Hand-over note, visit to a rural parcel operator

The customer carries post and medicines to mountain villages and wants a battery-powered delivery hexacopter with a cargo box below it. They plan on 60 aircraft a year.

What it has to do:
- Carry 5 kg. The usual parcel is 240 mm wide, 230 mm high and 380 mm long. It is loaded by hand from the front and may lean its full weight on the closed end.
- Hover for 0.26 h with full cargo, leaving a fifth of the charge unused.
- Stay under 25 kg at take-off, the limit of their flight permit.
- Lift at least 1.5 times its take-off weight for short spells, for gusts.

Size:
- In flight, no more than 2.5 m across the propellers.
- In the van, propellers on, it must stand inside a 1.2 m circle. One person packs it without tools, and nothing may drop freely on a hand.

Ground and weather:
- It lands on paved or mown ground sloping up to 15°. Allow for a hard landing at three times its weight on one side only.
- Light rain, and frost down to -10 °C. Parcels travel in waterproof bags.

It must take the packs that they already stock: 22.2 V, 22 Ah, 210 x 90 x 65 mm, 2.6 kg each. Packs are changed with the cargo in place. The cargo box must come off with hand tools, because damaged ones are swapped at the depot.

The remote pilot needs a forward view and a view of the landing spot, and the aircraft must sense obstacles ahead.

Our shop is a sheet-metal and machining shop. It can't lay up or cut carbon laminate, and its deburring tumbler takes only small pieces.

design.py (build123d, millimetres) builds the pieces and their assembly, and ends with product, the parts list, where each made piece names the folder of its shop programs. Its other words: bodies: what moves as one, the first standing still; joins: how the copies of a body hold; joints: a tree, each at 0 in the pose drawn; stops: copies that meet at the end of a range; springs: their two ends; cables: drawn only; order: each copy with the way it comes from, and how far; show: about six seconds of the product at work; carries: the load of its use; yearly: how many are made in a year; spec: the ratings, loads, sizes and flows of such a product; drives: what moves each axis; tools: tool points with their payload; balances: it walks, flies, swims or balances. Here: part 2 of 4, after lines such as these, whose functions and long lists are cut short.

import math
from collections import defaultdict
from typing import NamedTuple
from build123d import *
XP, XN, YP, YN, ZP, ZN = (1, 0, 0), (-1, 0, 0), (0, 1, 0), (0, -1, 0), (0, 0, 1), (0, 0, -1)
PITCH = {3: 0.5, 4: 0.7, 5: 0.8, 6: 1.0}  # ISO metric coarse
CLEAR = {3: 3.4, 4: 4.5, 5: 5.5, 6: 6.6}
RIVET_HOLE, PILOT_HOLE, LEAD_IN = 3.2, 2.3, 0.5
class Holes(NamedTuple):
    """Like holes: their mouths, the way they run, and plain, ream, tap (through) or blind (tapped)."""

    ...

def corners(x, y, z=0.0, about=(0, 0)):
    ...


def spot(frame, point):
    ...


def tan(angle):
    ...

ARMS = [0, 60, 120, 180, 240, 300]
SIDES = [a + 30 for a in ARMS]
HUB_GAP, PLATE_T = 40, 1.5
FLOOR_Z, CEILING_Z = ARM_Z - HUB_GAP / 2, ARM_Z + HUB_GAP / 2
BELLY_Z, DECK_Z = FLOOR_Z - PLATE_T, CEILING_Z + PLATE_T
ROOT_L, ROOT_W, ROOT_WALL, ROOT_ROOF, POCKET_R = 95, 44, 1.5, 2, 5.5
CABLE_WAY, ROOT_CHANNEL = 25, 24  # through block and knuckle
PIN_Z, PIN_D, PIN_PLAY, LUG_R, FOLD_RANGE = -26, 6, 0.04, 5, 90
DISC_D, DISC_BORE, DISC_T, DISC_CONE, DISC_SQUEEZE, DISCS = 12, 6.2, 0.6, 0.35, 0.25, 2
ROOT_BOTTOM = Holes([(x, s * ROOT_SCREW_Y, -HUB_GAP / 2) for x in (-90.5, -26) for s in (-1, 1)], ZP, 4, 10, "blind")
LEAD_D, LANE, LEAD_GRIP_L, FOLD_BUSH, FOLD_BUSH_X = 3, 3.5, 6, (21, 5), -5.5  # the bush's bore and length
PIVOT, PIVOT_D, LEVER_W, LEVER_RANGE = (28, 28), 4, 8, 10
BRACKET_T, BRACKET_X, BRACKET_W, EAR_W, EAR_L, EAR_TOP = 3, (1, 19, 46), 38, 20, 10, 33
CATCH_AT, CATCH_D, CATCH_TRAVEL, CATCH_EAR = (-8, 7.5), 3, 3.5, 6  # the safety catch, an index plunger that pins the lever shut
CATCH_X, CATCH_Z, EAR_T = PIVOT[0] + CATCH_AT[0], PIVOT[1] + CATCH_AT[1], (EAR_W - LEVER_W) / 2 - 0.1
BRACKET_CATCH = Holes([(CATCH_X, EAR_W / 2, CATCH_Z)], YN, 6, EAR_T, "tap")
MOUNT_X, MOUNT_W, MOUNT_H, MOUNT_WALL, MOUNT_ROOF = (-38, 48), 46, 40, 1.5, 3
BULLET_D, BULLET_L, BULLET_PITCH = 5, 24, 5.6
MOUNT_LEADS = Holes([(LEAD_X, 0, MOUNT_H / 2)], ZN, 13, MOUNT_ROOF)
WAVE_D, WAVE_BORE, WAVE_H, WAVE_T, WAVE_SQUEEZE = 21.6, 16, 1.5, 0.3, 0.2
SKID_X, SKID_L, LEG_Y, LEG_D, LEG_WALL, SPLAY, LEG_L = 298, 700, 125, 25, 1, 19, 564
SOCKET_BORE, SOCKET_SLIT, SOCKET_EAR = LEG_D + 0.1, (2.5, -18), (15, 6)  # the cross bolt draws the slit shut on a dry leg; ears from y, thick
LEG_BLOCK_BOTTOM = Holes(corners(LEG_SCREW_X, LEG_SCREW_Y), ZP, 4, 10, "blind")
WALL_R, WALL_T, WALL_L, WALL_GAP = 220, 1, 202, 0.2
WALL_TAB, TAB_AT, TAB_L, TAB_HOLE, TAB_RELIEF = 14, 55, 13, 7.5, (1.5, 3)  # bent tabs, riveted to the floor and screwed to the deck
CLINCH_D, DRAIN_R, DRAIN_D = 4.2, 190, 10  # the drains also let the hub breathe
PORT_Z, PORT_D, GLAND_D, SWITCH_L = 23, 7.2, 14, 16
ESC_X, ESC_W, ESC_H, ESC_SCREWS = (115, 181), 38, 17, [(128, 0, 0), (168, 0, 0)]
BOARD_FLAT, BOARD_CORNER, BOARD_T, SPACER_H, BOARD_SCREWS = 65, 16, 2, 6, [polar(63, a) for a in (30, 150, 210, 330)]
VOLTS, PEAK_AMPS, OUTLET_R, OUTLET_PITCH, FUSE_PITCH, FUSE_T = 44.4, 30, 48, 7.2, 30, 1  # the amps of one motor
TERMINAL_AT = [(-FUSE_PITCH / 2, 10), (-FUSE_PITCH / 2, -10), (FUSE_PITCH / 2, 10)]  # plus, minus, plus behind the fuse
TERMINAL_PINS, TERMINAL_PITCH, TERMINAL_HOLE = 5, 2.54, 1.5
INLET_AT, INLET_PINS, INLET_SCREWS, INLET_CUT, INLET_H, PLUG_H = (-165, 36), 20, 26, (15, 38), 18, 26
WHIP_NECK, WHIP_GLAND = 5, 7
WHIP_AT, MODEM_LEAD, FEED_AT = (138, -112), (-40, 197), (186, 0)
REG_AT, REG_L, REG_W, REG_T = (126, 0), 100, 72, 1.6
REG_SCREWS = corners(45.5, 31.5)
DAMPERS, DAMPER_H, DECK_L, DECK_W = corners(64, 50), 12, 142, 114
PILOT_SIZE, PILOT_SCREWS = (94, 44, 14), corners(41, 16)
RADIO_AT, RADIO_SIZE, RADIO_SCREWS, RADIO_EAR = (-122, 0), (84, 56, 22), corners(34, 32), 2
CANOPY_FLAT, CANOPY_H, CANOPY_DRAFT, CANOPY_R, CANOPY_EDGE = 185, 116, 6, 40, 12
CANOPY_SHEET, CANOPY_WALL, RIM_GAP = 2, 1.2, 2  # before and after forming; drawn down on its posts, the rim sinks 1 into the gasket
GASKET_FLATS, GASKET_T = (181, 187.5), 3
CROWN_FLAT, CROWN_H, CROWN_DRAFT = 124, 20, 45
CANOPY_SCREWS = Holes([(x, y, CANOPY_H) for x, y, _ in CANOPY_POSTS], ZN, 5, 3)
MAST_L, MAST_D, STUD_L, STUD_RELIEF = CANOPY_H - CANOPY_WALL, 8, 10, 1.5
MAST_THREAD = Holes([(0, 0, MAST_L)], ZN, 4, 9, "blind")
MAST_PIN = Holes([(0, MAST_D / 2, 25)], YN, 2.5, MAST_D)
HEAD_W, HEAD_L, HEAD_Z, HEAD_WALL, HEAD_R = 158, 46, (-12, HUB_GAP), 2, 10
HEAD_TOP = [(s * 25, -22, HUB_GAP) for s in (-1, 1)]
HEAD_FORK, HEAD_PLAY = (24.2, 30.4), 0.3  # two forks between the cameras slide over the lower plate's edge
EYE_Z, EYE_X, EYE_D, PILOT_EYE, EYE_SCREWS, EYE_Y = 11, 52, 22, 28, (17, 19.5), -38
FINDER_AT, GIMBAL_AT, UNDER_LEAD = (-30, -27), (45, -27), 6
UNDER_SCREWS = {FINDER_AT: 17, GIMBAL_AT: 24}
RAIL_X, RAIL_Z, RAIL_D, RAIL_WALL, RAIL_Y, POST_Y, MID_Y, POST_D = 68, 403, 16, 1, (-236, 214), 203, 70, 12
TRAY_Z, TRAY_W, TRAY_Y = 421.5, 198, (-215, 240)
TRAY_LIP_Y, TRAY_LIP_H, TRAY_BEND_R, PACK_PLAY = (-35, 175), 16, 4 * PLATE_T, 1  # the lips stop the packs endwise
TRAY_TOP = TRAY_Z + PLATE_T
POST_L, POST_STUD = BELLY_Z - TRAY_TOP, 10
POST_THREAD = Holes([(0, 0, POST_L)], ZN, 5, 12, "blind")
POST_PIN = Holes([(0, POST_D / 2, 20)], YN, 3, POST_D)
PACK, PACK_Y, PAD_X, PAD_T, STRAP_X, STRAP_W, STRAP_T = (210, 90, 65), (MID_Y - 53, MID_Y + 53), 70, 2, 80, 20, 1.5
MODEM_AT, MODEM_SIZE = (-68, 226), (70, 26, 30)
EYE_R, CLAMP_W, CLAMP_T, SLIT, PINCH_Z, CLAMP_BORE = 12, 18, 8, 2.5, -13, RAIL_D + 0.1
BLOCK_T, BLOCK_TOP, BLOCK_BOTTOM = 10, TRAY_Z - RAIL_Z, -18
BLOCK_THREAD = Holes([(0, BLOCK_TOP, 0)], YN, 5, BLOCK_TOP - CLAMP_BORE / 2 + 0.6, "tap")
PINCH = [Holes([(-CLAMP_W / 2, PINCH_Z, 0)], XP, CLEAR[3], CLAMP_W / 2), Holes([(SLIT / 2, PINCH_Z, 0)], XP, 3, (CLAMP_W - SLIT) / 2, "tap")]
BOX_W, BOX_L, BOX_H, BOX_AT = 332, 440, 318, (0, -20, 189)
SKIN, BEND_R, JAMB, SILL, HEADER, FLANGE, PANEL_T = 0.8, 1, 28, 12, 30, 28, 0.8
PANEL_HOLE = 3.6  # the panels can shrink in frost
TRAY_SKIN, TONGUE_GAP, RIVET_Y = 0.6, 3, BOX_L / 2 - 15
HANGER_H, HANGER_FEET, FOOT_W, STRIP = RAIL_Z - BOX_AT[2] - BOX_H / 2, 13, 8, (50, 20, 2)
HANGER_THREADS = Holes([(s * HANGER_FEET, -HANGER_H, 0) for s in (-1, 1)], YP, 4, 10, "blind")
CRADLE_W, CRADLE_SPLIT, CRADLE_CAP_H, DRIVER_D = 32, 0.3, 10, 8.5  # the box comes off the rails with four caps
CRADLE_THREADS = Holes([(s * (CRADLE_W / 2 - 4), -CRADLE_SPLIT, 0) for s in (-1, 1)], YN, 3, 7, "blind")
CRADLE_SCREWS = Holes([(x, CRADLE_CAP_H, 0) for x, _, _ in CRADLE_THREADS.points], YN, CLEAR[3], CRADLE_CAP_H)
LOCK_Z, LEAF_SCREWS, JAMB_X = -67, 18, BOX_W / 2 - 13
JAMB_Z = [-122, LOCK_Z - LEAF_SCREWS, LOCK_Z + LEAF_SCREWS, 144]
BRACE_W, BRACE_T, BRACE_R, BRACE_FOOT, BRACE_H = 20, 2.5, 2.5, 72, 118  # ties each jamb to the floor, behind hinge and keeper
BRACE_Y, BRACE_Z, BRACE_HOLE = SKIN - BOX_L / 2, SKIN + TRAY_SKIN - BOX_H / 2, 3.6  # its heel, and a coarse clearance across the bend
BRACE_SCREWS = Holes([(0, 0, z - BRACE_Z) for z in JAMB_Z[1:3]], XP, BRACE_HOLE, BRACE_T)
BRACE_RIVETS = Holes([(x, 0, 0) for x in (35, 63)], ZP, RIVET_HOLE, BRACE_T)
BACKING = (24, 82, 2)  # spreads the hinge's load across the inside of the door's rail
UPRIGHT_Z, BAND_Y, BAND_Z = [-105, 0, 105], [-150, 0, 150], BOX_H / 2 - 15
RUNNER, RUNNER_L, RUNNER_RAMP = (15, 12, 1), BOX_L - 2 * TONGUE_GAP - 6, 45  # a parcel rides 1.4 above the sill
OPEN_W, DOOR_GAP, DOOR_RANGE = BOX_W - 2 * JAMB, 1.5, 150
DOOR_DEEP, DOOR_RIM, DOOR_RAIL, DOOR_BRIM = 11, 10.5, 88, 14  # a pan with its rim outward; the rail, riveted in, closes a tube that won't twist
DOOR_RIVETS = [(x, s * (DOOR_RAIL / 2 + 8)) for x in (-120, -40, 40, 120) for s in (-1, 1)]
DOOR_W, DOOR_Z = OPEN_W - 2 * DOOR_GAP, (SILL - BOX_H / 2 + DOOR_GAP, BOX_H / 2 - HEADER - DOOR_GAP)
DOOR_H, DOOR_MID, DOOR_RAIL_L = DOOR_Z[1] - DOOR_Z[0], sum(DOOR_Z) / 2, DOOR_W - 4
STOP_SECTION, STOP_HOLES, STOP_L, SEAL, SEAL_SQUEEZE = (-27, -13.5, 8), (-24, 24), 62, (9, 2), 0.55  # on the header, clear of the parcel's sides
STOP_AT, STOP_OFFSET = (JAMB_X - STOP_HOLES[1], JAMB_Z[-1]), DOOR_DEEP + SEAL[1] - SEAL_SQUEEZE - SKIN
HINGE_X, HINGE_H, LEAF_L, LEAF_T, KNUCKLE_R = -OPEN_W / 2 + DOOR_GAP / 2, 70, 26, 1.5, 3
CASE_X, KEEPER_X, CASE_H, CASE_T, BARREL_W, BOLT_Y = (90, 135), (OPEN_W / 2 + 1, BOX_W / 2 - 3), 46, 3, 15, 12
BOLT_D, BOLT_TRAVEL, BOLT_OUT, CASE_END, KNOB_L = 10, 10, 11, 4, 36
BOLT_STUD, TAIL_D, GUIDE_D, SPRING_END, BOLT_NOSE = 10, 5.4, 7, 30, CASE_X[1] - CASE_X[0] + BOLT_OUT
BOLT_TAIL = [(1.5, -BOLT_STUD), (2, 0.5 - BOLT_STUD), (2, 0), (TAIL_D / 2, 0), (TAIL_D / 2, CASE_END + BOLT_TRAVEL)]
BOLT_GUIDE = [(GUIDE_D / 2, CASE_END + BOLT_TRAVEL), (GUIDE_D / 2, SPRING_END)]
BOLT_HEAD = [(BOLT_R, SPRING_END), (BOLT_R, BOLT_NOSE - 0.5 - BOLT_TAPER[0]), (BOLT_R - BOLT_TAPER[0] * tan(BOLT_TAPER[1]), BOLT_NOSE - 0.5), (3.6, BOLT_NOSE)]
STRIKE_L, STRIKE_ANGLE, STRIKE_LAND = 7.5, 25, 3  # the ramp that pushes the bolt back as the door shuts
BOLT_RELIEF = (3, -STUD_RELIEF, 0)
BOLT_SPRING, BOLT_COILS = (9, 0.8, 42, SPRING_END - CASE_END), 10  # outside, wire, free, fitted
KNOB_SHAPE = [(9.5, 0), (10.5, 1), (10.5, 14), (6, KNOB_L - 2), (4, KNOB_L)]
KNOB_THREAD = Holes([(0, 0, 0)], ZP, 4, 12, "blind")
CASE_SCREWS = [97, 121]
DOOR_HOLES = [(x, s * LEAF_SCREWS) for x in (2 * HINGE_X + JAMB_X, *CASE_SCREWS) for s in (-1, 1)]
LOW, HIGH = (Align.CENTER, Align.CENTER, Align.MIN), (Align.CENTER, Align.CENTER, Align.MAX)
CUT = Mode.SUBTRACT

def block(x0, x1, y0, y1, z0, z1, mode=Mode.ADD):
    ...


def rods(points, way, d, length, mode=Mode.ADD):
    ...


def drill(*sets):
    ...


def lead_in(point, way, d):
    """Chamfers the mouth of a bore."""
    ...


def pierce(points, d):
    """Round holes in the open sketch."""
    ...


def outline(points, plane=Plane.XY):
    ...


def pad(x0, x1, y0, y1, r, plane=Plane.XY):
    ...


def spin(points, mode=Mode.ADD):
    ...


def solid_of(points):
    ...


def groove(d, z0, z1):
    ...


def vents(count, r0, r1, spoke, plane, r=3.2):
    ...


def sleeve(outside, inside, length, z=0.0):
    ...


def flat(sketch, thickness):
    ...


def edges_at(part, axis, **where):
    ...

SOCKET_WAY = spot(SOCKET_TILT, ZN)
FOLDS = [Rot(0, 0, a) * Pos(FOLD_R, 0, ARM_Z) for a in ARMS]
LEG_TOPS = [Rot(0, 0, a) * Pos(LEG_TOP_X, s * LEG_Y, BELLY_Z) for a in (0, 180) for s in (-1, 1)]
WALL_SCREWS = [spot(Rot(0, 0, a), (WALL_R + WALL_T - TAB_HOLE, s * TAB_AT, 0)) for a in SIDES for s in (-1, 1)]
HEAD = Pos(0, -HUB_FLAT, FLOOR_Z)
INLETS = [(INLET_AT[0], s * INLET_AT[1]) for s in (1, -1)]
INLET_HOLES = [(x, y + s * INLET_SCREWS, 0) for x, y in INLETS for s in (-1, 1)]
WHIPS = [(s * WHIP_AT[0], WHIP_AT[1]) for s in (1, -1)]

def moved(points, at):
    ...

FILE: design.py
def make_controller_deck():
    with BuildSketch() as sketch:
        RectangleRounded(DECK_L, DECK_W, 7)
        RectangleRounded(64, 30, 8, mode=CUT)
        with Locations((0, -DECK_W / 2), (0, DECK_W / 2)):
            RectangleRounded(DECK_L - 36, DECK_W - 52, 12, mode=CUT)
        pierce(DAMPERS + PILOT_SCREWS, CLEAR[3])
    return flat(sketch.sketch, PLATE_T)


def make_power_board():
    with BuildSketch() as sketch:
        RegularPolygon(BOARD_FLAT, 6, major_radius=False, rotation=30)
        fillet(sketch.vertices(), BOARD_CORNER)
        pierce(BOARD_SCREWS, 3.2)
        pierce([spot(Rot(0, 0, a), (OUTLET_R, s * OUTLET_PITCH / 2)) for a in ARMS for s in (-1, 1)], 2.7)  # XT60PW
        with Locations(*TERMINAL_AT), GridLocations(TERMINAL_PITCH, TERMINAL_PITCH, TERMINAL_PINS, TERMINAL_PINS):
            Circle(TERMINAL_HOLE / 2, mode=CUT)
    return flat(sketch.sketch, BOARD_T)


def make_regulator_board():
    with BuildSketch() as sketch:
        RectangleRounded(REG_L, REG_W, 3)
        pierce(REG_SCREWS, 3.2)
    return flat(sketch.sketch, REG_T)


def hexagon(flats, corner, z):
    with BuildSketch(Plane.XY.offset(z)) as sketch:
        RegularPolygon(flats, 6, major_radius=False)
        fillet(sketch.vertices(), corner)
    return sketch.sketch


def canopy_form(inset, below):
    """The canopy's solid form, inset from its outside and carried on below its rim."""

    def frustum(flats, corner, draft, z0, z1, datum):
        less = [inset / math.cos(math.radians(draft)) + (z - datum) * tan(draft) for z in (z0, z1)]
        loft([hexagon(flats - d, corner - d, z) for d, z in zip(less, (z0, z1))], ruled=True)

    shoulder, top = CANOPY_H - inset, CANOPY_H + CROWN_H - inset
    with BuildPart() as part:
        frustum(CANOPY_FLAT, CANOPY_R, CANOPY_DRAFT, -below, shoulder, 0)
        fillet(part.edges().group_by(Axis.Z)[-1], CANOPY_EDGE - inset)
        frustum(CROWN_FLAT, CANOPY_R + CROWN_H, CROWN_DRAFT, shoulder, top, CANOPY_H)
        fillet(part.edges().group_by(Axis.Z)[-1], CANOPY_EDGE - inset)
        foot = [e for e in part.edges() if abs(e.center().Z - shoulder) < 0.01 and e.center().length < math.hypot(CROWN_FLAT + 15, shoulder)]
        fillet(foot, CANOPY_EDGE + inset)
    return part.part


def make_canopy():
    with BuildPart() as part:
        add(canopy_form(0, -RIM_GAP))
        add(canopy_form(CANOPY_WALL, 1), mode=CUT)
        drill(CANOPY_SCREWS)
    return part.part


def make_canopy_gasket():
    """Closed-cell EPDM sponge, stuck to the deck: it seals the rim and dams the water that runs there."""
    with BuildSketch() as sketch:
        for flats, mode in zip(GASKET_FLATS[::-1], (Mode.ADD, CUT)):
            add(hexagon(flats, CANOPY_R + flats - CANOPY_FLAT, 0), mode=mode)
    return flat(sketch.sketch, GASKET_T)


def stud_post(d, length, size, stud, *holes):
    """A pillar with a relieved stud below, a thread above and a tommy hole."""
    r, relief = size / 2, size / 2 - 0.7 * PITCH[size]
    with BuildPart() as part:
        spin(solid_of([(relief, -stud), (r, r - relief - stud), (r, -STUD_RELIEF), (relief, -STUD_RELIEF), (relief, 0), (d / 2, 0), (d / 2, length)]))
        drill(*holes)
    return part.part


def make_canopy_post():
    return stud_post(MAST_D, MAST_L, 4, STUD_L, MAST_THREAD, MAST_PIN)


def eye_screws(x, half, y):
    return [(x + s * half, y, EYE_Z) for s in (-1, 1)]


def under_screws(at, z):
    return [(at[0] + s * UNDER_SCREWS[at], at[1], z) for s in (-1, 1)]


EYES = [(-EYE_X, EYE_SCREWS[0]), (0, EYE_SCREWS[1]), (EYE_X, EYE_SCREWS[0])]


def make_sensor_head():
    w, t, (z0, z1) = HEAD_W / 2, HEAD_WALL, HEAD_Z
    front, back = Plane.XZ.offset(HEAD_L), Plane.XZ.offset(0.5)
    eye_bosses = [p for x, half in EYES for p in eye_screws(x, half, EYE_Y)]
    under_bosses = under_screws(FINDER_AT, z0) + under_screws(GIMBAL_AT, z0)
    with BuildPart() as part:
        extrude(pad(-w, w, z0, z1, HEAD_R, back), HEAD_L - 0.5)
        fillet(part.edges().group_by(Axis.Y)[0], 3)
        extrude(pad(t - w, w - t, z0 + t, z1 - t, HEAD_R - t, back), HEAD_L - 0.5 - t, mode=CUT)
        rods([(s * EYE_X, -HEAD_L, EYE_Z) for s in (-1, 1)], YN, EYE_D + 8, 6)
        rods(eye_bosses, YN, 7, HEAD_L + EYE_Y - 1)
        rods(HEAD_TOP, ZN, 7, 10)
        rods(under_bosses, ZP, 7, 8)
        for s in (-1, 1):
            x0, x1 = (s * x for x in HEAD_FORK)
            block(x0, x1, -10, 4, z0, 5)
            block(x0, x1, -0.5, 4, -PLATE_T - HEAD_PLAY, HEAD_PLAY, CUT)
        drill(Holes([(s * EYE_X, EYE_Y, EYE_Z) for s in (-1, 1)], YN, EYE_D + 0.6, 20))
        extrude(pad(-PILOT_EYE / 2 - 0.3, PILOT_EYE / 2 + 0.3, EYE_Z - PILOT_EYE / 2 - 0.3, EYE_Z + PILOT_EYE / 2 + 0.3, 3, front), -t, mode=CUT)
        drill(Holes(eye_bosses, YN, PILOT_HOLE, 7), Holes(HEAD_TOP, ZN, PILOT_HOLE, 11), Holes(under_bosses, ZP, PILOT_HOLE, 8))
        drill(Holes([(x, y + UNDER_LEAD, z0) for x, y in (FINDER_AT, GIMBAL_AT)], ZP, 6, t))
    return part.part


# ================================================================ Tray, rails and hangers
SLOT_W = 4
STRAP_SLOT = (PACK[1] + SLOT_W) / 2
MODEM_SCREWS = [(s * 25, 0, 0) for s in (-1, 1)]
TRAY_BEND_X = PACK[0] / 2 + PACK_PLAY - TRAY_BEND_R


def tray_floor():
    with BuildSketch() as sketch:
        add(pad(-TRAY_W / 2, TRAY_W / 2, *TRAY_Y, 10))
        with Locations((0, sum(TRAY_LIP_Y) / 2)):
            Rectangle(2 * TRAY_BEND_X, TRAY_LIP_Y[1] - TRAY_LIP_Y[0])
        for y0, y1 in ((-185, -120), (-108, -42)):
            add(pad(-56, 56, y0, y1, 10), mode=CUT)
            for s in (-1, 1):
                add(pad(s * 82 - 9, s * 82 + 9, y0, y1, 8), mode=CUT)
        for y in PACK_Y:
            with Locations((0, y)):
                RectangleRounded(84, 70, 10, mode=CUT)
            with Locations(*[p[:2] for p in corners(STRAP_X, STRAP_SLOT, about=(0, y))]):
                RectangleRounded(STRAP_W + 3, SLOT_W, 1.5, mode=CUT)
        pierce(corners(RAIL_X, POST_Y) + [(s * RAIL_X, MID_Y) for s in (-1, 1)], CLEAR[5])
        pierce(moved(MODEM_SCREWS, MODEM_AT), CLEAR[3])
        pierce([(s * RAIL_X + x, BOX_AT[1] + RIVET_Y) for s in (-1, 1) for x, _, _ in CRADLE_SCREWS.points], 7)  # for the rear caps' screws and their driver
    return sketch.sketch


def make_battery_tray():
    section = channel(PACK[0] + 2 * (PACK_PLAY + PLATE_T), TRAY_LIP_H, PLATE_T, Plane.XZ.offset(-TRAY_LIP_Y[1]), TRAY_BEND_R)
    with BuildPart() as part:
        extrude(section, TRAY_LIP_Y[1] - TRAY_LIP_Y[0], dir=YN)
        block(-TRAY_BEND_X, TRAY_BEND_X, *TRAY_Y, 0, PLATE_T, CUT)
        extrude(tray_floor(), PLATE_T, dir=ZP)
    return part.part


def make_tray_post():
    return stud_post(POST_D, POST_L, 5, POST_STUD, POST_THREAD, POST_PIN)


def make_pack_pad():
    return flat(pad(-26, 26, -40, 40, 5), PAD_T)


def make_rail():
    return sleeve(RAIL_D, RAIL_D - 2 * RAIL_WALL, RAIL_Y[1] - RAIL_Y[0])


def make_rail_block():
    w = CLAMP_W / 2
    with BuildPart() as part:
        with BuildSketch() as sketch:
            right = [(w, BLOCK_BOTTOM), (w, -8.5), (EYE_R, -4), (EYE_R, BLOCK_TOP)]
            Polygon(*right, *[(-x, y) for x, y in right[::-1]], align=None)
            fillet([v for v in sketch.vertices() if BLOCK_BOTTOM < v.Y < 0], 4)
            Circle(CLAMP_BORE / 2, mode=CUT)
            Rectangle(SLIT, -BLOCK_BOTTOM, align=(Align.CENTER, Align.MAX), mode=CUT)
        extrude(amount=BLOCK_T / 2, both=True)
        drill(BLOCK_THREAD, *PINCH)
        for s in (-1, 1):
            lead_in((0, 0, s * BLOCK_T / 2), (0, 0, -s), CLAMP_BORE)
    return part.part


def make_hanger():
    w, outer, inner = CRADLE_W / 2, HANGER_FEET + FOOT_W / 2, HANGER_FEET - FOOT_W / 2
    with BuildPart() as part:
        with BuildSketch() as sketch:
            right = [(inner, -36), (inner, -HANGER_H), (outer, -HANGER_H), (outer, -38), (8, -20), (w, -12), (w, -CRADLE_SPLIT)]
            Polygon((0, -18), *right, *[(-x, y) for x, y in right[::-1]], align=None)
            fillet([v for v in sketch.vertices() if -HANGER_H < v.Y < -1], 3.2)
            Circle(CLAMP_BORE / 2, mode=CUT)
        extrude(amount=CLAMP_T / 2, both=True)
        drill(HANGER_THREADS, CRADLE_THREADS)
    return part.part


def make_hanger_cap():
    with BuildPart() as part:
        with BuildSketch():
            add(pad(-CRADLE_W / 2, CRADLE_W / 2, CRADLE_SPLIT, CRADLE_CAP_H, 1))
            Circle(CLAMP_BORE / 2, mode=CUT)
        extrude(amount=CLAMP_T / 2, both=True)
        drill(CRADLE_SCREWS)
    return part.part


def make_backing_strip():
    with BuildSketch() as sketch:
        RectangleRounded(*STRIP[:2], 3)
        pierce([(s * HANGER_FEET, 0) for s in (-1, 1)], CLEAR[4])
    return flat(sketch.sketch, STRIP[2])


# ================================================================ Cargo box
def channel(width, height, thickness, plane, radius=BEND_R):
    """The section of a bent channel whose back lies on the plane's x axis."""
    with BuildSketch(plane) as sketch:
        add(pad(-width / 2, width / 2, 0, 3 * height, radius + thickness))
        add(pad(thickness - width / 2, width / 2 - thickness, thickness, 3 * height, radius), mode=CUT)
        Rectangle(width + 1, height, align=(Align.CENTER, Align.MIN), mode=Mode.INTERSECT)
    return sketch.sketch


CORNER_GAP = BEND_R + SKIN + 0.7
FLANGE_Z = BOX_L / 2 - RIVET_Y
HANGER_X = [s * RAIL_X + i * HANGER_FEET for s in (-1, 1) for i in (-1, 1)]
ROOF_RIVET_X = [-135, 0, 135]
FLOOR_RIVET_X = [-135, -RAIL_X, RAIL_X, 135]
REAR_HOLES = [(s * JAMB_X, z) for s in (-1, 1) for z in JAMB_Z]
STOP_RIVETS = [(s * STOP_AT[0] + x, STOP_AT[1]) for s in (-1, 1) for x in STOP_HOLES]
FRONT_HOLES = STOP_RIVETS + [(s * JAMB_X, z) for s in (-1, 1) for z in JAMB_Z[1:3]]
FRAME_TOP = [(x, CLEAR[4]) for x in HANGER_X] + [(x, RIVET_HOLE) for x in ROOF_RIVET_X]
FRAME_BOTTOM = [(x, DRIVER_D) for x in HANGER_X] + [(x, RIVET_HOLE) for x in FLOOR_RIVET_X]  # the hangers' screws go up through holes that then drain the box


def pan_face(width, height, thickness, holes):
    """What stays flat of a sheet that is flanged on four sides."""
    r = BEND_R + thickness
    with BuildSketch() as sketch:
        Rectangle(width - 2 * r, height - 2 * CORNER_GAP)
        Rectangle(width - 2 * CORNER_GAP, height - 2 * r)
        pierce(holes, RIVET_HOLE)
    return sketch.sketch


def flanged(face, width, height, flange, thickness):
    w, h, r = width / 2, height / 2, BEND_R + thickness
    with BuildPart() as part:
        extrude(channel(width, flange, thickness, Plane.XZ), h - CORNER_GAP, both=True)
        extrude(channel(height, flange, thickness, Plane.YZ), w - CORNER_GAP, both=True)
        block(r - w, w - r, r - h, h - r, 0, thickness, CUT)
        extrude(face, thickness, dir=ZP)
    return part.part


def frame_face(holes):
    w, h = BOX_W / 2, BOX_H / 2
    with BuildSketch() as sketch:
        add(pan_face(BOX_W, BOX_H, SKIN, holes))
        add(pad(JAMB - w, w - JAMB, SILL - h, h - HEADER, 2), mode=CUT)
    return sketch.sketch


def box_frame(holes):
    with BuildPart() as part:
        add(flanged(frame_face(holes), BOX_W, BOX_H, FLANGE, SKIN))
        for s, row in ((1, FRAME_TOP), (-1, FRAME_BOTTOM)):
            drill(Holes([(s * BOX_W / 2, z, FLANGE_Z) for z in UPRIGHT_Z], (-s, 0, 0), RIVET_HOLE, SKIN))
            drill(*[Holes([(x, s * BOX_H / 2, FLANGE_Z)], (0, -s, 0), d, SKIN) for x, d in row])
    return part.part


def make_end_frame():
    return box_frame(REAR_HOLES)


def make_door_frame():
    return box_frame(FRONT_HOLES)


PAN_W, PAN_L, PAN_H = BOX_W - 2 * (SKIN - TRAY_SKIN), BOX_L - 2 * FLANGE - 1, FLANGE - SKIN
PAN_TONGUE = (BOX_W - 10, BOX_L - 2 * TONGUE_GAP)
PAN_RIVET_Z = BOX_H / 2 - SKIN - BAND_Z
FLOOR_HOLES = [(x, s * RIVET_Y, d) for x, d in FRAME_BOTTOM for s in (-1, 1)] + [(x, y, RIVET_HOLE) for x, y, _ in corners(RAIL_X, RIVET_Y / 3)]
FLOOR_HOLES += [(s * JAMB_X, BRACE_Y + y, RIVET_HOLE) for s in (-1, 1) for y, _, _ in BRACE_RIVETS.points]
ROOF_HOLES = [(x, s * RIVET_Y, d) for x, d in FRAME_TOP for s in (-1, 1)]


def pan(holes):
    with BuildPart() as part:
        extrude(channel(PAN_W, PAN_H, TRAY_SKIN, Plane.XZ), PAN_L / 2, both=True)
        block(-PAN_TONGUE[0] / 2, PAN_TONGUE[0] / 2, -PAN_TONGUE[1] / 2, PAN_TONGUE[1] / 2, 0, TRAY_SKIN)
        drill(*[Holes([(x, y, 0)], ZP, d, TRAY_SKIN) for x, y, d in holes])
        drill(Holes([(-BOX_W / 2, y, PAN_RIVET_Z) for y in BAND_Y], XP, RIVET_HOLE, BOX_W))
    return part.part


def make_box_floor():
    return pan(FLOOR_HOLES)


def make_box_roof():
    return pan(ROOF_HOLES)


RUNNER_RIVETS = Holes([(0, k * RIVET_Y / 3, 0) for k in (-3, -1, 1, 3)], ZP, RIVET_HOLE, RUNNER[2])


def make_runner():
    w, h, t = RUNNER
    with BuildPart() as part:
        with BuildSketch(Plane.YZ):
            Trapezoid(RUNNER_L, h, RUNNER_RAMP, align=(Align.CENTER, Align.MIN))
        extrude(amount=w / 2, both=True)
        block(t - w / 2, w / 2 - t, -RUNNER_L / 2, RUNNER_L / 2, t, h, CUT)
        drill(RUNNER_RIVETS)
    return part.part


SIDE_RIVETS = [(s * RIVET_Y, z) for s in (-1, 1) for z in UPRIGHT_Z], [(y, s * BAND_Z) for s in (-1, 1) for y in BAND_Y]


def make_side_panel():
    with BuildSketch() as sketch:
        RectangleRounded(BOX_L - 6, BOX_H - 7, 3)
        pierce(SIDE_RIVETS[0] + SIDE_RIVETS[1], PANEL_HOLE)
    return flat(sketch.sketch, PANEL_T)


def make_rear_panel():
    with BuildSketch() as sketch:
        RectangleRounded(BOX_W - 6, BOX_H - 6, 3)
        pierce(REAR_HOLES, PANEL_HOLE)
    return flat(sketch.sketch, PANEL_T)


def make_jamb_brace():
    t = BRACE_T
    with BuildPart() as part:
        with BuildSketch(Plane.XZ) as sketch:
            Polygon((0, 0), (BRACE_FOOT, 0), (BRACE_FOOT, t), (t, t), (t, BRACE_H), (0, BRACE_H), align=None)
            for at, radius in (((0, 0), BRACE_R + t), ((t, t), BRACE_R)):
                fillet(sketch.vertices().sort_by_distance((*at, 0))[0], radius)
        extrude(amount=BRACE_W / 2, both=True)
        drill(BRACE_SCREWS, BRACE_RIVETS)
    return part.part


def make_door_stop():
    lip, web, base = STOP_SECTION
    r, t, h = BEND_R + SKIN, SKIN, STOP_OFFSET
    with BuildPart() as part:
        with BuildSketch(Plane.XZ) as sketch:
            Polygon((base, 0), (base, t), (web + t, t), (web + t, h + t), (lip, h + t), (lip, h), (web, h), (web, 0), align=None)
            for at, radius in (((web, 0), r), ((web + t, h + t), r), ((web + t, t), BEND_R), ((web, h), BEND_R)):
                fillet(sketch.vertices().sort_by_distance((*at, 0))[0], radius)
        extrude(amount=STOP_L / 2, both=True)
        drill(Holes([(0, y, 0) for y in STOP_HOLES], ZP, RIVET_HOLE, t))
    return part.part


def make_door_seal():
    """Soft open-cell foam on each stop. It keeps the door from rattling; the box is not watertight."""
    return flat(pad(-SEAL[0] / 2, SEAL[0] / 2, -STOP_L / 2, STOP_L / 2, 1), SEAL[1])


def door_face():
    return pan_face(DOOR_W, DOOR_H, TRAY_SKIN, [(x, z + LOCK_Z - DOOR_MID) for x, z in DOOR_RIVETS])


def make_door_panel():
    return flanged(door_face(), DOOR_W, DOOR_H, DOOR_RIM, TRAY_SKIN)


def make_door_rail():
    """A top hat whose brims lie on the panel."""
    w, h, t, brim = DOOR_RAIL / 2, DOOR_DEEP - TRAY_SKIN, SKIN, DOOR_RAIL / 2 + DOOR_BRIM
    with BuildPart() as part:
        with BuildSketch(Plane.YZ) as sketch:
            half = [(w, 0), (w, h - t), (brim, h - t), (brim, h), (w - t, h), (w - t, t)]
            Polygon(*half, *[(-y, z) for y, z in half[::-1]], align=None)
            for s in (-1, 1):
                for y, z, radius in ((w, 0, BEND_R + t), (w - t, h, BEND_R + t), (w - t, t, BEND_R), (w, h - t, BEND_R)):
                    fillet(sketch.vertices().sort_by_distance((s * y, z, 0))[0], radius)
        extrude(amount=DOOR_RAIL_L / 2, both=True)
        drill(Holes([(*p, 0) for p in DOOR_HOLES], ZP, CLEAR[3], t), Holes([(*p, h) for p in DOOR_RIVETS], ZN, RIVET_HOLE, t))
    return part.part


def make_hinge_backing():
    with BuildSketch() as sketch:
        RectangleRounded(*BACKING[:2], 3)
        pierce([(0, s * LEAF_SCREWS) for s in (-1, 1)], CLEAR[3])
    return flat(sketch.sketch, BACKING[2])


def hinge_leaf(side):
    """One leaf about the pin's axis. The fixed one carries the pin and a lug that stops the door."""
    third, r = HINGE_H / 3, KNUCKLE_R
    spans = [(-HINGE_H / 2, -third / 2 - 0.1), (third / 2 + 0.1, HINGE_H / 2)] if side > 0 else [(-third / 2, third / 2)]
    with BuildPart() as part:
        block(side * (r + 0.3), side * LEAF_L, r - LEAF_T, r, -HINGE_H / 2, HINGE_H / 2)
        for z0, z1 in spans:
            rods([(0, 0, z0)], ZP, 2 * r, z1 - z0)
            block(0, side * 2 * r, r - LEAF_T, r, z0, z1)
        if side < 0:
            rods([(0, 0, -HINGE_H / 2)], ZP, r, HINGE_H)
            with Locations(Rot(0, 0, -DOOR_RANGE)):
                block(0, 2 * r + 1, -1, r - LEAF_T, *spans[0])
        else:
            rods([(0, 0, -HINGE_H / 2)], ZP, r + 0.1, HINGE_H, CUT)
        drill(Holes([(side * (JAMB_X + HINGE_X), r, s * LEAF_SCREWS) for s in (-1, 1)], YN, 3.2, LEAF_T))
    return part.part


def latch_holes(xs, origin):
    return Holes([(x - origin, s * LEAF_SCREWS, CASE_T) for x in xs for s in (-1, 1)], ZN, CLEAR[3], CASE_T)


CASE_L, KEEPER_L, BARREL_H = CASE_X[1] - CASE_X[0], KEEPER_X[1] - KEEPER_X[0], BOLT_Y + BARREL_W / 2
CASE_HOLES, KEEPER_HOLES = latch_holes(CASE_SCREWS, CASE_X[0]), latch_holes([JAMB_X], KEEPER_X[0])
CASE_BORES = [Holes([(CASE_L, 0, BOLT_Y)], XN, BOLT_D + 0.1, CASE_L - CASE_END), Holes([(0, 0, BOLT_Y)], XP, TAIL_D + 0.2, CASE_END)]
KEEPER_BORES = [Holes([(0, 0, BOLT_Y - 0.4)], XP, BOLT_D + 0.8, KEEPER_L)]  # set in, to keep the door on its foam
STRIKE_H = BARREL_H - 1 + STRIKE_L / tan(STRIKE_ANGLE)
STRIKE = [(0, CASE_T), (KEEPER_L, CASE_T), (KEEPER_L, BARREL_H), (STRIKE_L + STRIKE_LAND, STRIKE_H), (STRIKE_L, STRIKE_H), (0, BARREL_H - 1)]


def latch_flange(length):
    extrude(pad(0, length, -CASE_H / 2, CASE_H / 2, 4), CASE_T)


def make_bolt_case():
    with BuildPart() as part:
        latch_flange(CASE_L)
        block(0, CASE_L, -BARREL_W / 2, BARREL_W / 2, CASE_T, BARREL_H)
        fillet(edges_at(part, Axis.X, Z=BARREL_H), LUG_R)
        drill(CASE_HOLES, *CASE_BORES)
        lead_in(CASE_BORES[0].points[0], XN, CASE_BORES[0].d)
    return part.part


def make_bolt_keeper():
    with BuildPart() as part:
        latch_flange(KEEPER_L)
        extrude(outline(STRIKE, Plane.XZ), BARREL_W / 2, both=True)
        drill(KEEPER_HOLES, *KEEPER_BORES)
        lead_in(KEEPER_BORES[0].points[0], XP, KEEPER_BORES[0].d)
    return part.part


def make_door_bolt():
    with BuildPart() as part:
        spin(solid_of(BOLT_TAIL + BOLT_GUIDE + BOLT_HEAD))
        groove(*BOLT_RELIEF)
    return part.part


def make_bolt_knob():
    with BuildPart() as part:
        spin(solid_of(KNOB_SHAPE))
        drill(KNOB_THREAD)
    return part.part


def make_bolt_spring():
    return sleeve(BOLT_SPRING[0], BOLT_SPRING[0] - 2 * BOLT_SPRING[1], BOLT_SPRING[3])


# ================================================================ Bought units
def case(size, r=3):
    extrude(pad(-size[0] / 2, size[0] / 2, -size[1] / 2, size[1] / 2, r), size[2])


def base_threads(points):
    return Holes(points, ZP, 3, 6, "tap")


def make_speed_controller():
    with BuildPart() as part:
        extrude(pad(*ESC_X, -ESC_W / 2, ESC_W / 2, 3), ESC_H)
        with Locations((sum(ESC_X) / 2, 0, ESC_H)), GridLocations(0, 5, 1, 6):
            Box(ESC_X[1] - ESC_X[0] - 10, 2.5, 3, align=HIGH, mode=CUT)
        drill(base_threads(ESC_SCREWS))
    return part.part


def make_outlet():
    with BuildPart() as part:
        block(1, 17, -7.8, 7.8, 0, 8.2)
        chamfer(edges_at(part, Axis.X, Y=7.8), 2)
        block(9, 17, -5.5, 5, 1.5, 6.7, CUT)
    return part.part


def make_outlet_plug():
    with BuildPart() as part:
        block(17, 29, -7.8, 7.8, 0, 8.2)
        chamfer(edges_at(part, Axis.X, Y=7.8), 2)
        block(9, 17, -5.52, 5.02, 1.48, 6.72)
    return part.part


TERMINAL_W, TERMINAL_H, LUG_T, LUG_L, LUG_AXIS, MAIN_D = 13, 11, 1.5, 28, 6, 7.4  # 6 AWG
TERMINAL_THREAD = Holes([(0, 0, TERMINAL_H)], ZN, 6, TERMINAL_H - 1, "tap")


def make_terminal():
    with BuildPart() as part:
        case((TERMINAL_W, TERMINAL_W, TERMINAL_H), 1)
        drill(TERMINAL_THREAD)
        with GridLocations(TERMINAL_PITCH, TERMINAL_PITCH, TERMINAL_PINS, TERMINAL_PINS):
            Cylinder((TERMINAL_HOLE + 0.04) / 2, BOARD_T + 1, align=HIGH)
    return part.part

def make_main_fuse():
    with BuildPart() as part:
        extrude(pad(-5.7, FUSE_PITCH + 5.7, -6, 6, 2), FUSE_T)
        extrude(pad(7, FUSE_PITCH - 7, -6, 6, 1), 8)
        drill(Holes([(0, 0, 0), (FUSE_PITCH, 0, 0)], ZP, CLEAR[6], FUSE_T))
    return part.part


def make_ring_lug():
    with BuildPart() as part:
        extrude(pad(-6, 19, -6, 6, 5.9), LUG_T)
        rods([(12, 0, LUG_AXIS)], XP, MAIN_D + 3, LUG_L - 12)
        drill(Holes([(0, 0, 0)], ZP, 6.4, LUG_T))
    return part.part


def inlet_outline(more, r, z=0.0):
    x, y = INLET_CUT[0] / 2 + more, INLET_CUT[1] / 2 + more
    return pad(-x, x, -y, y, r, Plane.XY.offset(z))


def make_inlet():
    with BuildPart() as part:
        extrude(pad(-10, 10, -INLET_SCREWS - 4.5, INLET_SCREWS + 4.5, 4), -4)
        extrude(inlet_outline(0, 3), PLATE_T)
        extrude(inlet_outline(2, 4), -INLET_H)
        extrude(inlet_outline(0, 2, -INLET_H), 11, mode=CUT)
        drill(Holes([(0, s * INLET_SCREWS, 0) for s in (-1, 1)], ZN, 3, 4, "tap"))
    return part.part


def make_pack_plug():
    with BuildPart() as part:
        extrude(inlet_outline(2, 4, -INLET_H), -PLUG_H)
        extrude(inlet_outline(0.02, 2.02, -INLET_H), 11)
    return part.part


MAIN_Z = FLOOR_Z + SPACER_H + BOARD_T + TERMINAL_H + FUSE_T + LUG_AXIS


def make_current_sensor():
    with BuildPart() as part:
        case((12, 22, MAIN_Z - FLOOR_Z + 11), 2)
        drill(Holes([(-6, 0, MAIN_Z - FLOOR_Z)], XP, 11, 12))
    return part.part


def make_flight_controller():
    with BuildPart() as part:
        case(PILOT_SIZE)
        extrude(pad(-27, 11, -19, 19, 4, Plane.XY.offset(PILOT_SIZE[2])), 18)
        block(32, 42, -18, 18, PILOT_SIZE[2], PILOT_SIZE[2] + 4)
        drill(base_threads(PILOT_SCREWS))
    return part.part


def make_radio():
    with BuildPart() as part:
        case(RADIO_SIZE, 4)
        extrude(vents(7, 7, 17, 2, Plane((-14, 0, RADIO_SIZE[2])), 1), -6, mode=CUT)
        case((RADIO_SIZE[0], RADIO_SIZE[1] + 16, RADIO_EAR), 4)
        drill(Holes(RADIO_SCREWS, ZP, 3.2, RADIO_EAR))
    return part.part


def plain_unit(size, *holes):
    with BuildPart() as part:
        case(size)
        chamfer(part.edges().group_by(Axis.Z)[-1], 1)
        drill(*holes)
    return part.part


GNSS_H = 16


def make_gnss():
    with BuildPart() as part:
        spin(solid_of([(1.6, -7), (2, -6.6), (2, 0), (26, 0), (30, 4), (30, 11), (24, GNSS_H)]))
    return part.part


DAMPER_THREADS = [Holes([(0, 0, 0)], ZP, 3, 5, "tap"), Holes([(0, 0, DAMPER_H)], ZN, 3, 5, "tap")]


def make_damper():
    with BuildPart() as part:
        spin(solid_of([(5, 0), (5, 3), (4, DAMPER_H / 2), (5, DAMPER_H - 3), (5, DAMPER_H)]))
        drill(*DAMPER_THREADS)
    return part.part


def make_phase_connector():
    with BuildPart() as part:
        rods([(-BULLET_L / 2, 0, 0)], XP, BULLET_D, BULLET_L)
        chamfer(part.edges().filter_by(GeomType.CIRCLE), 0.8)
    return part.part


def make_lead_bush():
    r = MOUNT_LEADS.d / 2 - 0.05
    with BuildPart() as part:
        spin([(r - 1.2, -1), (r + 1, -1), (r + 1, 0), (r, 0), (r, MOUNT_ROOF), (r - 1.2, MOUNT_ROOF)])
    return part.part


def make_lead_grip():
    with BuildPart() as part:
        rods([(0, 0, 0)], XP, CABLE_WAY + 1.5, LEAD_GRIP_L)
        chamfer(part.edges().filter_by(GeomType.CIRCLE), 1)
        drill(Holes([(0, y, z) for y, z, _ in corners(LANE, LANE)], XP, LEAD_D, LEAD_GRIP_L))
    return part.part


def make_disc_spring():
    with BuildPart() as part:
        spin([(DISC_D / 2, 0), (DISC_D / 2, DISC_T), (DISC_BORE / 2, DISC_CONE + DISC_T), (DISC_BORE / 2, DISC_CONE)])
    return part.part


def make_wave_spring():
    step, rise = (WAVE_D + WAVE_BORE) / 8, WAVE_H + WAVE_SQUEEZE - WAVE_T
    wave = [(k * step + x, rise * (k % 2 == 0)) for k in range(-3, 4) for x in (-0.5, 0.5)]
    with BuildPart() as part:
        extrude(outline(wave + [(x, z + WAVE_T) for x, z in wave[::-1]], Plane.XZ), WAVE_D, both=True)
        add(sleeve(WAVE_D, WAVE_BORE, 2 * WAVE_H), mode=Mode.INTERSECT)
    return part.part


CATCH_HEX, CATCH_BORE = 4.5, 6


def make_catch_body():
    with BuildPart() as part:
        with BuildSketch():
            RegularPolygon(4, 6, major_radius=False)
        extrude(amount=CATCH_HEX)
        rods([(0, 0, 0)], ZN, BRACKET_CATCH.d, EAR_T - 0.2)
        drill(Holes([(0, 0, -EAR_T)], ZP, CATCH_D + 0.06, CATCH_BORE + CATCH_TRAVEL), Holes([(0, 0, CATCH_HEX)], ZN, 2.06, CATCH_HEX))
    return part.part


def make_catch_pin():
    r, tip, neck = CATCH_D / 2, 0.4 - EAR_T - CATCH_TRAVEL, CATCH_BORE - EAR_T
    with BuildPart() as part:
        spin(solid_of([(r - 0.3, tip), (r, tip + 0.3), (r, neck), (1, neck), (1, CATCH_HEX), (3.5, CATCH_HEX), (3.5, 9), (6, 12), (6, 14), (4.5, 15)]))
    return part.part


def grommet(hole, panel):
    r, lip = hole / 2, hole / 7
    with BuildPart() as part:
        spin([(r - 2, -2), (r + lip, -2), (r + lip, 0), (r, 0), (r, panel), (r + lip, panel), (r + lip, panel + 2), (r - 2, panel + 2)])
    return part.part


SMA_D, SMA_PITCH, SMA_L, SMA_DEEP, PANEL_NUT = 6.35, 0.706, 10, 8, 2  # SMA, 1/4-36


def make_antenna_jack():
    with BuildPart() as part:
        with BuildSketch():
            RegularPolygon(4.75, 6, major_radius=False)
        extrude(amount=-3)
        rods([(0, 0, -3)], ZN, 4, 5)
        rods([(0, 0, 0)], ZP, SMA_D, SMA_L)
    return part.part


def make_dipole():
    with BuildPart() as part:
        Cylinder(5.5, 23, align=LOW)
        fillet(part.edges().group_by(Axis.Z)[-1], 4)
        with Locations(Plane((0, 0, 15), z_dir=YN)):
            Cone(5, 4, 118, align=LOW)
        fillet(part.edges().group_by(Axis.Y)[0], 3)
        drill(Holes([(0, 0, 0)], ZP, SMA_D, SMA_DEEP))
    return part.part


def make_whip():
    with BuildPart() as part:
        Cylinder(7, 14, align=HIGH)
        Cylinder(WHIP_NECK / 2, 4, align=LOW)
        rods([(0, 0, -7)], (1, 0, -1), 3.5, 122)
    return part.part


def make_modem():
    with BuildPart() as part:
        case(MODEM_SIZE)
        rods([(-MODEM_SIZE[0] / 2, 0, 23)], XN, 10, 112)
        fillet(part.edges().group_by(Axis.X)[0], 4)
        drill(base_threads(MODEM_SCREWS))
    return part.part


def camera(half, square):
    """A camera on its flange, looking along -y."""
    with BuildPart() as part:
        extrude(pad(-half - 4, half + 4, -12, 12, 3, Plane.XZ), -3)
        block(-10, 10, 3, 10, -10, 10)
        if square:
            extrude(pad(-PILOT_EYE / 2, PILOT_EYE / 2, -PILOT_EYE / 2, PILOT_EYE / 2, 3, Plane.XZ), 13)
            rods([(0, -13, 0)], YN, 14, 8)
        else:
            rods([(0, 0, 0)], YN, EYE_D, 12)
        drill(Holes([(0, -21 if square else -12, 0)], YP, 10 if square else 16, 1.5), Holes([(s * half, 0, 0) for s in (-1, 1)], YP, 3.2, 3))
    return part.part


def under_flange(half):
    extrude(pad(-half - 4, half + 4, -9, 9, 4), -3)
    drill(Holes([(s * half, 0, 0) for s in (-1, 1)], ZN, 3.2, 3))


def make_range_finder():
    with BuildPart() as part:
        under_flange(UNDER_SCREWS[FINDER_AT])
        extrude(pad(-13, 13, -8, 8, 3), -14)
        drill(Holes([(s * 6, 0, -14) for s in (-1, 1)], ZP, 9, 1.5))
    return part.part


def make_landing_camera():
    with BuildPart() as part:
        under_flange(UNDER_SCREWS[GIMBAL_AT])
        rods([(0, 0, 0)], ZN, 26, 24)
        with Locations((0, 0, -42)):
            Sphere(20)
        rods([(-20.5, 0, -42)], XP, 20, 41)
        with Locations(Plane((0, 0, -42), z_dir=(0, -1, -1))):
            Cylinder(8, 24, align=LOW)
    return part.part


def make_rail_plug():
    r = RAIL_D / 2 - RAIL_WALL + 0.02
    with BuildPart() as part:
        spin(solid_of([(r - 1, -10), (r, -9), (r, 0), (RAIL_D / 2, 0), (RAIL_D / 2, 2), (RAIL_D / 2 - 1, 3)]))
        drill(Holes([(0, 0, -10)], ZP, 2 * r - 4, 10))
    return part.part


def make_pack():
    with BuildPart() as part:
        Box(*PACK, align=LOW)
        fillet(part.edges(), 4)
    return part.part


def make_strap():
    y, top = PACK[1] / 2, PLATE_T + PAD_T + PACK[2]
    with BuildPart() as part:
        extrude(pad(-y - STRAP_T, y + STRAP_T, -STRAP_T, top + STRAP_T, 2, Plane.YZ), STRAP_W / 2, both=True)
        extrude(pad(-y, y, 0, top, 0.5, Plane.YZ), STRAP_W / 2, both=True, mode=CUT)
        block(-STRAP_W / 2, STRAP_W / 2, -30, 10, top, top + 2 * STRAP_T)
    return part.part


# ================================================================ Standard parts
def shank(d, length):
    return [(0, -length), (0.38 * d, -length), (d / 2, 0.12 * d - length), (d / 2, 0)]


def socket(across, top, depth):
    with BuildSketch(Plane.XY.offset(top)) as sketch:
        RegularPolygon(across / 2, 6, major_radius=False)
    extrude(sketch.sketch, -depth, mode=CUT)


def cap_screw(d, length):
    r = {3: 2.75, 4: 3.5, 5: 4.25}[d]
    with BuildPart() as part:
        spin(shank(d, length) + [(r, 0), (r, 0.9 * d), (r - 0.1 * d, d), (0, d)])
        socket({3: 2.5, 4: 3, 5: 4}[d], d, 0.55 * d)
    return part.part


def dome_screw(d, length, r, h):
    with BuildSketch(Plane.XZ) as sketch:
        with BuildLine():
            Polyline((0.42 * r, h), (0, h), *shank(d, length), (r, 0), (r, 0.15 * h))
            RadiusArc((r, 0.15 * h), (0.42 * r, h), -1.1 * r)
        make_face()
    with BuildPart() as part:
        revolve(sketch.sketch, Axis.Z)
        socket(0.62 * d, h, 0.6 * h)
    return part.part


def button_screw(d, length):
    return dome_screw(d, length, 0.95 * d, 0.55 * d)


def tapping_screw(length):
    return dome_screw(2.9, length, 2.75, 2.4)


def make_thumb_screw():
    with BuildPart() as part:
        spin(shank(4, 8) + [(4, 0), (4, 6), (8, 6), (8, 9), (7.5, 9.5), (0, 9.5)])
    return part.part


def lock_nut(d):
    across, h, top = {3: (5.5, 2.4, 4), 4: (7, 3.2, 5), 6: (10, 5.2, 7)}[d]
    with BuildPart() as part:
        with BuildSketch():
            RegularPolygon(across / 2, 6, major_radius=False)
        extrude(amount=h)
        spin(solid_of([(0.47 * across, h), (0.4 * across, top)]))
        drill(Holes([(0, 0, 0)], ZP, d, top))
    return part.part


def rivet(grip):
    with BuildSketch(Plane.XZ) as sketch:
        with BuildLine():
            RadiusArc((0, 1.8), (2.62, 0), 2.81)
            Polyline((2.62, 0), (1.5, 0), (1.5, -grip), (2.62, -grip))
            RadiusArc((2.62, -grip), (0, -grip - 1.8), 2.81)
            Line((0, -grip - 1.8), (0, 1.8))
        make_face()
    with BuildPart() as part:
        revolve(sketch.sketch, Axis.Z)
    return part.part


def make_clinch_nut():
    with BuildPart() as part:
        spin([(1.5, -0.9), (CLINCH_D / 2, -0.9), (CLINCH_D / 2, 0), (3.15, 0), (3.15, 1.5), (1.5, 1.5)])
    return part.part


def make_dowel():
    with BuildPart() as part:
        spin(solid_of([(1.6, 0), (PIVOT_D / 2, 0.4), (PIVOT_D / 2, EAR_W - 0.4), (1.6, EAR_W)]))
    return part.part


SPACER_THREAD, SPACER_STUD = Holes([(0, 0, SPACER_H)], ZN, 3, 4.5, "tap"), 6


def make_board_spacer():
    with BuildPart() as part:
        with BuildSketch():
            RegularPolygon(2.75, 6, major_radius=False)
        extrude(amount=SPACER_H)
        spin(shank(SPACER_THREAD.d, SPACER_STUD) + [(0, 0)])
        drill(SPACER_THREAD)
    return part.part


def make_safety_switch():
    with BuildPart() as part:
        spin(solid_of([(4.75, -SWITCH_L), (4.75, 0), (3.5, 0), (3.5, 5), (2, 5), (2, 9)]))
    return part.part


def panel_nut(across, d):
    with BuildSketch() as sketch:
        RegularPolygon(across / 2, 6, major_radius=False)
        Circle(d / 2, mode=CUT)
    return flat(sketch.sketch, PANEL_NUT)


def make_switch_nut():
    return panel_nut(10, 7)


def make_antenna_nut():
    return panel_nut(8, SMA_D)


# ================================================================ Putting it together
# Every screw and stud in tapped metal takes medium threadlocker, which is not listed as a join
PLACES, BODIES, ORDER, JOINS = defaultdict(list), defaultdict(list, frame=[]), [], []
JOINTS, STOPS, SPRINGS, DRIVES, CABLES = [], [], [], [], []


def aim(frame, way):
    return tuple(round(v, 6) for v in (frame * Pos(*way)).position - frame.position)


def place(piece, at, body="frame"):
    PLACES[piece].append(at)
    BODIES[body].append(name := f"{piece}-{len(PLACES[piece])}")
    return name


def fit(steps, piece, places, way=ZP, travel=30, body="frame", **how):
    """Puts a copy at each place; it comes from that way of its own frame. Gives the copies' names."""
    names = []
    for at in places if isinstance(places, list) else [places]:
        step = {"put": [], **(how or {"from": aim(at, way), "travel": travel})}
        if not names or steps[-1].get("from") != step.get("from"):
            steps.append(step)
        steps[-1]["put"].append(name := place(piece, at, body))
        names.append(name)
    return names if isinstance(places, list) else names[0]


def fit_group(steps, name, group, way, travel):
    ORDER.append({"group": name, "steps": group})
    steps.append({"put": ["@" + name], "from": way, "travel": travel})


def heads(frame, points, way, grip=0.0):
    """Places of fasteners that run along way, their heads a grip's thickness short of the points."""
    return [frame * Plane(Vector(*p) - Vector(way) * grip, z_dir=-Vector(way)).location for p in points]


def screw(steps, piece, frame, holes, grip, body="frame"):
    return fit(steps, piece, heads(frame, holes.points, holes.way, grip), travel=float(piece.rpartition("x")[2]) + 2, body=body)


def bolt(steps, piece, places, grip, body="frame"):
    fit(steps, piece, places, travel=float(piece.rpartition("x")[2]) + 2, body=body)
    fit(steps, "Lock nut " + piece.split()[-1][:2], [at * Pos(0, 0, -grip) * Rot(180, 0, 0) for at in places], travel=7, body=body)


def rivets(steps, grip, frame, points, way, body="frame"):
    fit(steps, f"Rivet 3x{round(grip, 1)}", heads(frame, points, way), travel=6, body=body)


def through(points, way):
    return Holes(points, way, 0, 0)


def join(how, first, *others):
    JOINS.extend([first, other, how] for other in others)


WORLD, FLOOR, BELLY, DECK = Pos(), Pos(0, 0, FLOOR_Z), Pos(0, 0, BELLY_Z), Pos(0, 0, DECK_Z)
BAYS = [Rot(0, 0, a) * FLOOR for a in SIDES]
WALLS = {a: Rot(0, 0, a) * Pos(WALL_R, 0, FLOOR_Z) * Plane.YZ.location for a in SIDES}
BOARD_TOP = Pos(0, 0, FLOOR_Z + SPACER_H + BOARD_T)
REGULATOR = DECK * Pos(*REG_AT, SPACER_H)
PILOT = DECK * Pos(0, 0, DAMPER_H + PLATE_T)
RADIO, MODEM = DECK * Pos(*RADIO_AT, SPACER_H), Pos(*MODEM_AT, TRAY_TOP)
MAIN_PINS = [(x, y + math.copysign(INLET_PINS / 2, y), FLOOR_Z) for x, y in INLETS]
FUSE = BOARD_TOP * Pos(*TERMINAL_AT[0], TERMINAL_H)
LUGS = [BOARD_TOP * Pos(x, y, TERMINAL_H + under) * Rot(0, 0, 180) for (x, y), under in zip(TERMINAL_AT, (FUSE_T, 0))]
SENSOR = FLOOR * Pos(-108, TERMINAL_AT[0][1], 0)
DIPOLES = {210: -36, 30: -12}
BOX = Pos(*BOX_AT)
DOOR = BOX * Pos(0, -BOX_L / 2, 0) * Plane.XZ.location
BRACES = [BOX * Pos(s * JAMB_X, BRACE_Y, BRACE_Z) * Rot(0, 0, 90) for s in (-1, 1)]


def on_rail(x, y):
    """A clamp's place, its pinch screw's head outward."""
    return Pos(x, y, RAIL_Z) * Rot(0, 0, 180 * (x > 0)) * Plane.XZ.location


def mount_board(piece, frame, points, thickness, steps):
    feet = [frame * Pos(x, y, -SPACER_H) for x, y, _ in points]
    fit(steps, "Board spacer", feet)
    fit(steps, "Lock nut M3", [foot * Pos(0, 0, -PLATE_T) * Rot(180, 0, 0) for foot in feet], travel=7)
    board = fit(steps, piece, frame)
    screw(steps, "Button screw M3x5", frame, through(points, ZN), thickness)
    return board


def build_hub_floor():
    plate = fit(ORDER, "Lower plate", BELLY)
    for top in LEG_TOPS:
        fit(ORDER, "Leg block", seat := top * Pos(0, 0, PLATE_T))
        fit(ORDER, "Leg socket", top * Rot(0, -SPLAY, 0), SOCKET_WAY)
        screw(ORDER, "Cap screw M4x16", seat, LEG_BLOCK_BOTTOM, PLATE_T + SOCKET_EAR[1])
    for fold in FOLDS:
        root = fit(ORDER, "Root block", fold, XP, 110)
        screw(ORDER, "Button screw M4x10", fold, ROOT_BOTTOM, PLATE_T)
        join("glue", root, fit(ORDER, "Fold bush", fold * Pos(FOLD_BUSH_X, 0, 0) * Plane.YZ.location, travel=12))
        join("press", root, fit(ORDER, "Lead grip", fold * Pos(-ROOT_L, 0, 0), XN, 10))
    for bay in BAYS:
        fit(ORDER, "Speed controller", bay)
        screw(ORDER, "Button screw M3x6", bay, base_threads(ESC_SCREWS), PLATE_T)
    board = mount_board("Power board", FLOOR * Pos(0, 0, SPACER_H), BOARD_SCREWS, BOARD_T, ORDER)
    join("press", board, *fit(ORDER, "Main terminal", [BOARD_TOP * Pos(*at) for at in TERMINAL_AT]))
    for a in ARMS:
        at = Rot(0, 0, a) * BOARD_TOP * Pos(OUTLET_R, 0, 0)
        join("solder", outlet := fit(ORDER, "Outlet", at), board)
        join("press", outlet, fit(ORDER, "Outlet plug", at, XP, 10))  # plugged in, held by its sprung contacts
    fit(ORDER, "Main fuse", FUSE)
    fit(ORDER, "Ring lug", LUGS)
    fit(ORDER, "Button screw M6x10", [lug * Pos(0, 0, LUG_T) for lug in LUGS] + [FUSE * Pos(FUSE_PITCH, 0, FUSE_T)])
    join("glue", plate, fit(ORDER, "Current sensor", SENSOR))
    fit(ORDER, "Pack socket", [BELLY * Pos(*at) for at in INLETS], ZN)
    screw(ORDER, "Button screw M3x6", BELLY, through(INLET_HOLES, ZN), PLATE_T)
    join("snap", plate, fit(ORDER, "Plate grommet", BELLY * Pos(*MODEM_LEAD)))
    join("glue", plate, *fit(ORDER, "Whip antenna", [BELLY * Pos(*at) * Rot(0, 0, a) for at, a in zip(WHIPS, (0, 180))], ZN, 10))


def build_rail(steps, x):
    """The blocks go on the bare rail, which lines them up while they are screwed to the tray."""
    group, places = [], [on_rail(x, y) for y in (-POST_Y, MID_Y, POST_Y)]
    rail = fit(group, "Rail", Pos(x, RAIL_Y[1], RAIL_Z) * Plane.XZ.location)
    for at in places:
        join("clamp", fit(group, "Rail block", at, path=[(0, RAIL_Y[1] - at.position.Y + BLOCK_T, 0)]), rail)
    join("press", rail, *fit(group, "Rail plug", [heads(WORLD, [(x, y, RAIL_Z)], way)[0] for y, way in zip(RAIL_Y, (YP, YN))], travel=14))
    fit_group(steps, rail.lower(), group, ZN, 30)
    return rail, places


def build_tray():
    steps = []
    tray = fit(steps, "Battery tray", Pos(0, 0, TRAY_Z))
    fit(steps, "Modem", MODEM)
    screw(steps, "Button screw M3x6", MODEM, base_threads(MODEM_SCREWS), PLATE_T)
    rails = [build_rail(steps, s * RAIL_X) for s in (-1, 1)]
    fit(steps, "Tray post", [Pos(*p) for p in corners(RAIL_X, POST_Y, TRAY_TOP)])
    fit(steps, "Button screw M5x10", [Pos(s * RAIL_X, MID_Y, TRAY_TOP) for s in (-1, 1)])
    for _, places in rails:
        for at in places:
            screw(steps, "Cap screw M3x16", at, PINCH[0], 0)
    join("glue", tray, *fit(steps, "Pack pad", [Pos(s * PAD_X, y, TRAY_TOP) for y in PACK_Y for s in (-1, 1)]))
    fit_group(steps, "cargo box", build_box(), ZN, 30)
    for at in PLACES["Hanger"]:
        side = at.position.X > 0
        cap = fit(steps, "Hanger cap", at, path=[(0, 0, RAIL_D / 2), (60 if side else -60, 0, 0)])
        screw(steps, "Cap screw M3x16", at, CRADLE_SCREWS, 0)
        join("clamp", rails[side][0], cap, cap.replace(" cap", ""))
    fit_group(ORDER, "tray", steps, ZN, 40)
    fit(ORDER, "Button screw M5x10", [Pos(*p) for p in corners(RAIL_X, POST_Y, FLOOR_Z)])


def build_sensor_head():
    steps = []
    fit(steps, "Sensor head", HEAD)
    for x, half in EYES:
        fit(steps, "Obstacle camera" if x else "Pilot camera", HEAD * Pos(x, EYE_Y, EYE_Z), YP, 65)
        screw(steps, "Tapping screw 2.9x9.5", HEAD, through(eye_screws(x, half, EYE_Y), YN), 3)
    for piece, at in (("Range finder", FINDER_AT), ("Landing camera", GIMBAL_AT)):
        fit(steps, piece, HEAD * Pos(*at, HEAD_Z[0]), ZN)
        screw(steps, "Tapping screw 2.9x9.5", HEAD, through(under_screws(at, HEAD_Z[0]), ZP), 3)
    fit_group(ORDER, "sensor head", steps, YN, 90)
    screw(ORDER, "Tapping screw 2.9x9.5", HEAD, through(HEAD_TOP, ZN), PLATE_T)


def build_walls():
    for a, at in WALLS.items():
        steps, port = [], at * Pos(0, PORT_Z, 0)
        wall = fit(steps, {270: "Front wall", 150: "Side wall", 330: "Side wall"}.get(a, "Port wall"), at)
        join("press", wall, *fit(steps, "Clinch nut", heads(at, [(s * TAB_AT, HUB_GAP - WALL_T, WALL_T - TAB_HOLE) for s in (-1, 1)], YP), travel=5))
        if a in DIPOLES:
            fit(steps, "Antenna jack", port, ZN)
            fit(steps, "Antenna nut", port * Pos(0, 0, WALL_T))
            fit(steps, "Dipole antenna", port * Pos(0, 0, WALL_T + PANEL_NUT) * Rot(0, 0, DIPOLES[a]))
        elif a == 90:
            fit(steps, "Safety switch", port, ZN)
            fit(steps, "Switch nut", port * Pos(0, 0, WALL_T))
        elif a == 270:
            join("snap", wall, fit(steps, "Wall grommet", port))
        fit_group(ORDER, f"wall {a}", steps, ZP, 150)
    rivets(ORDER, PLATE_T + WALL_T, BELLY, WALL_SCREWS, ZP)
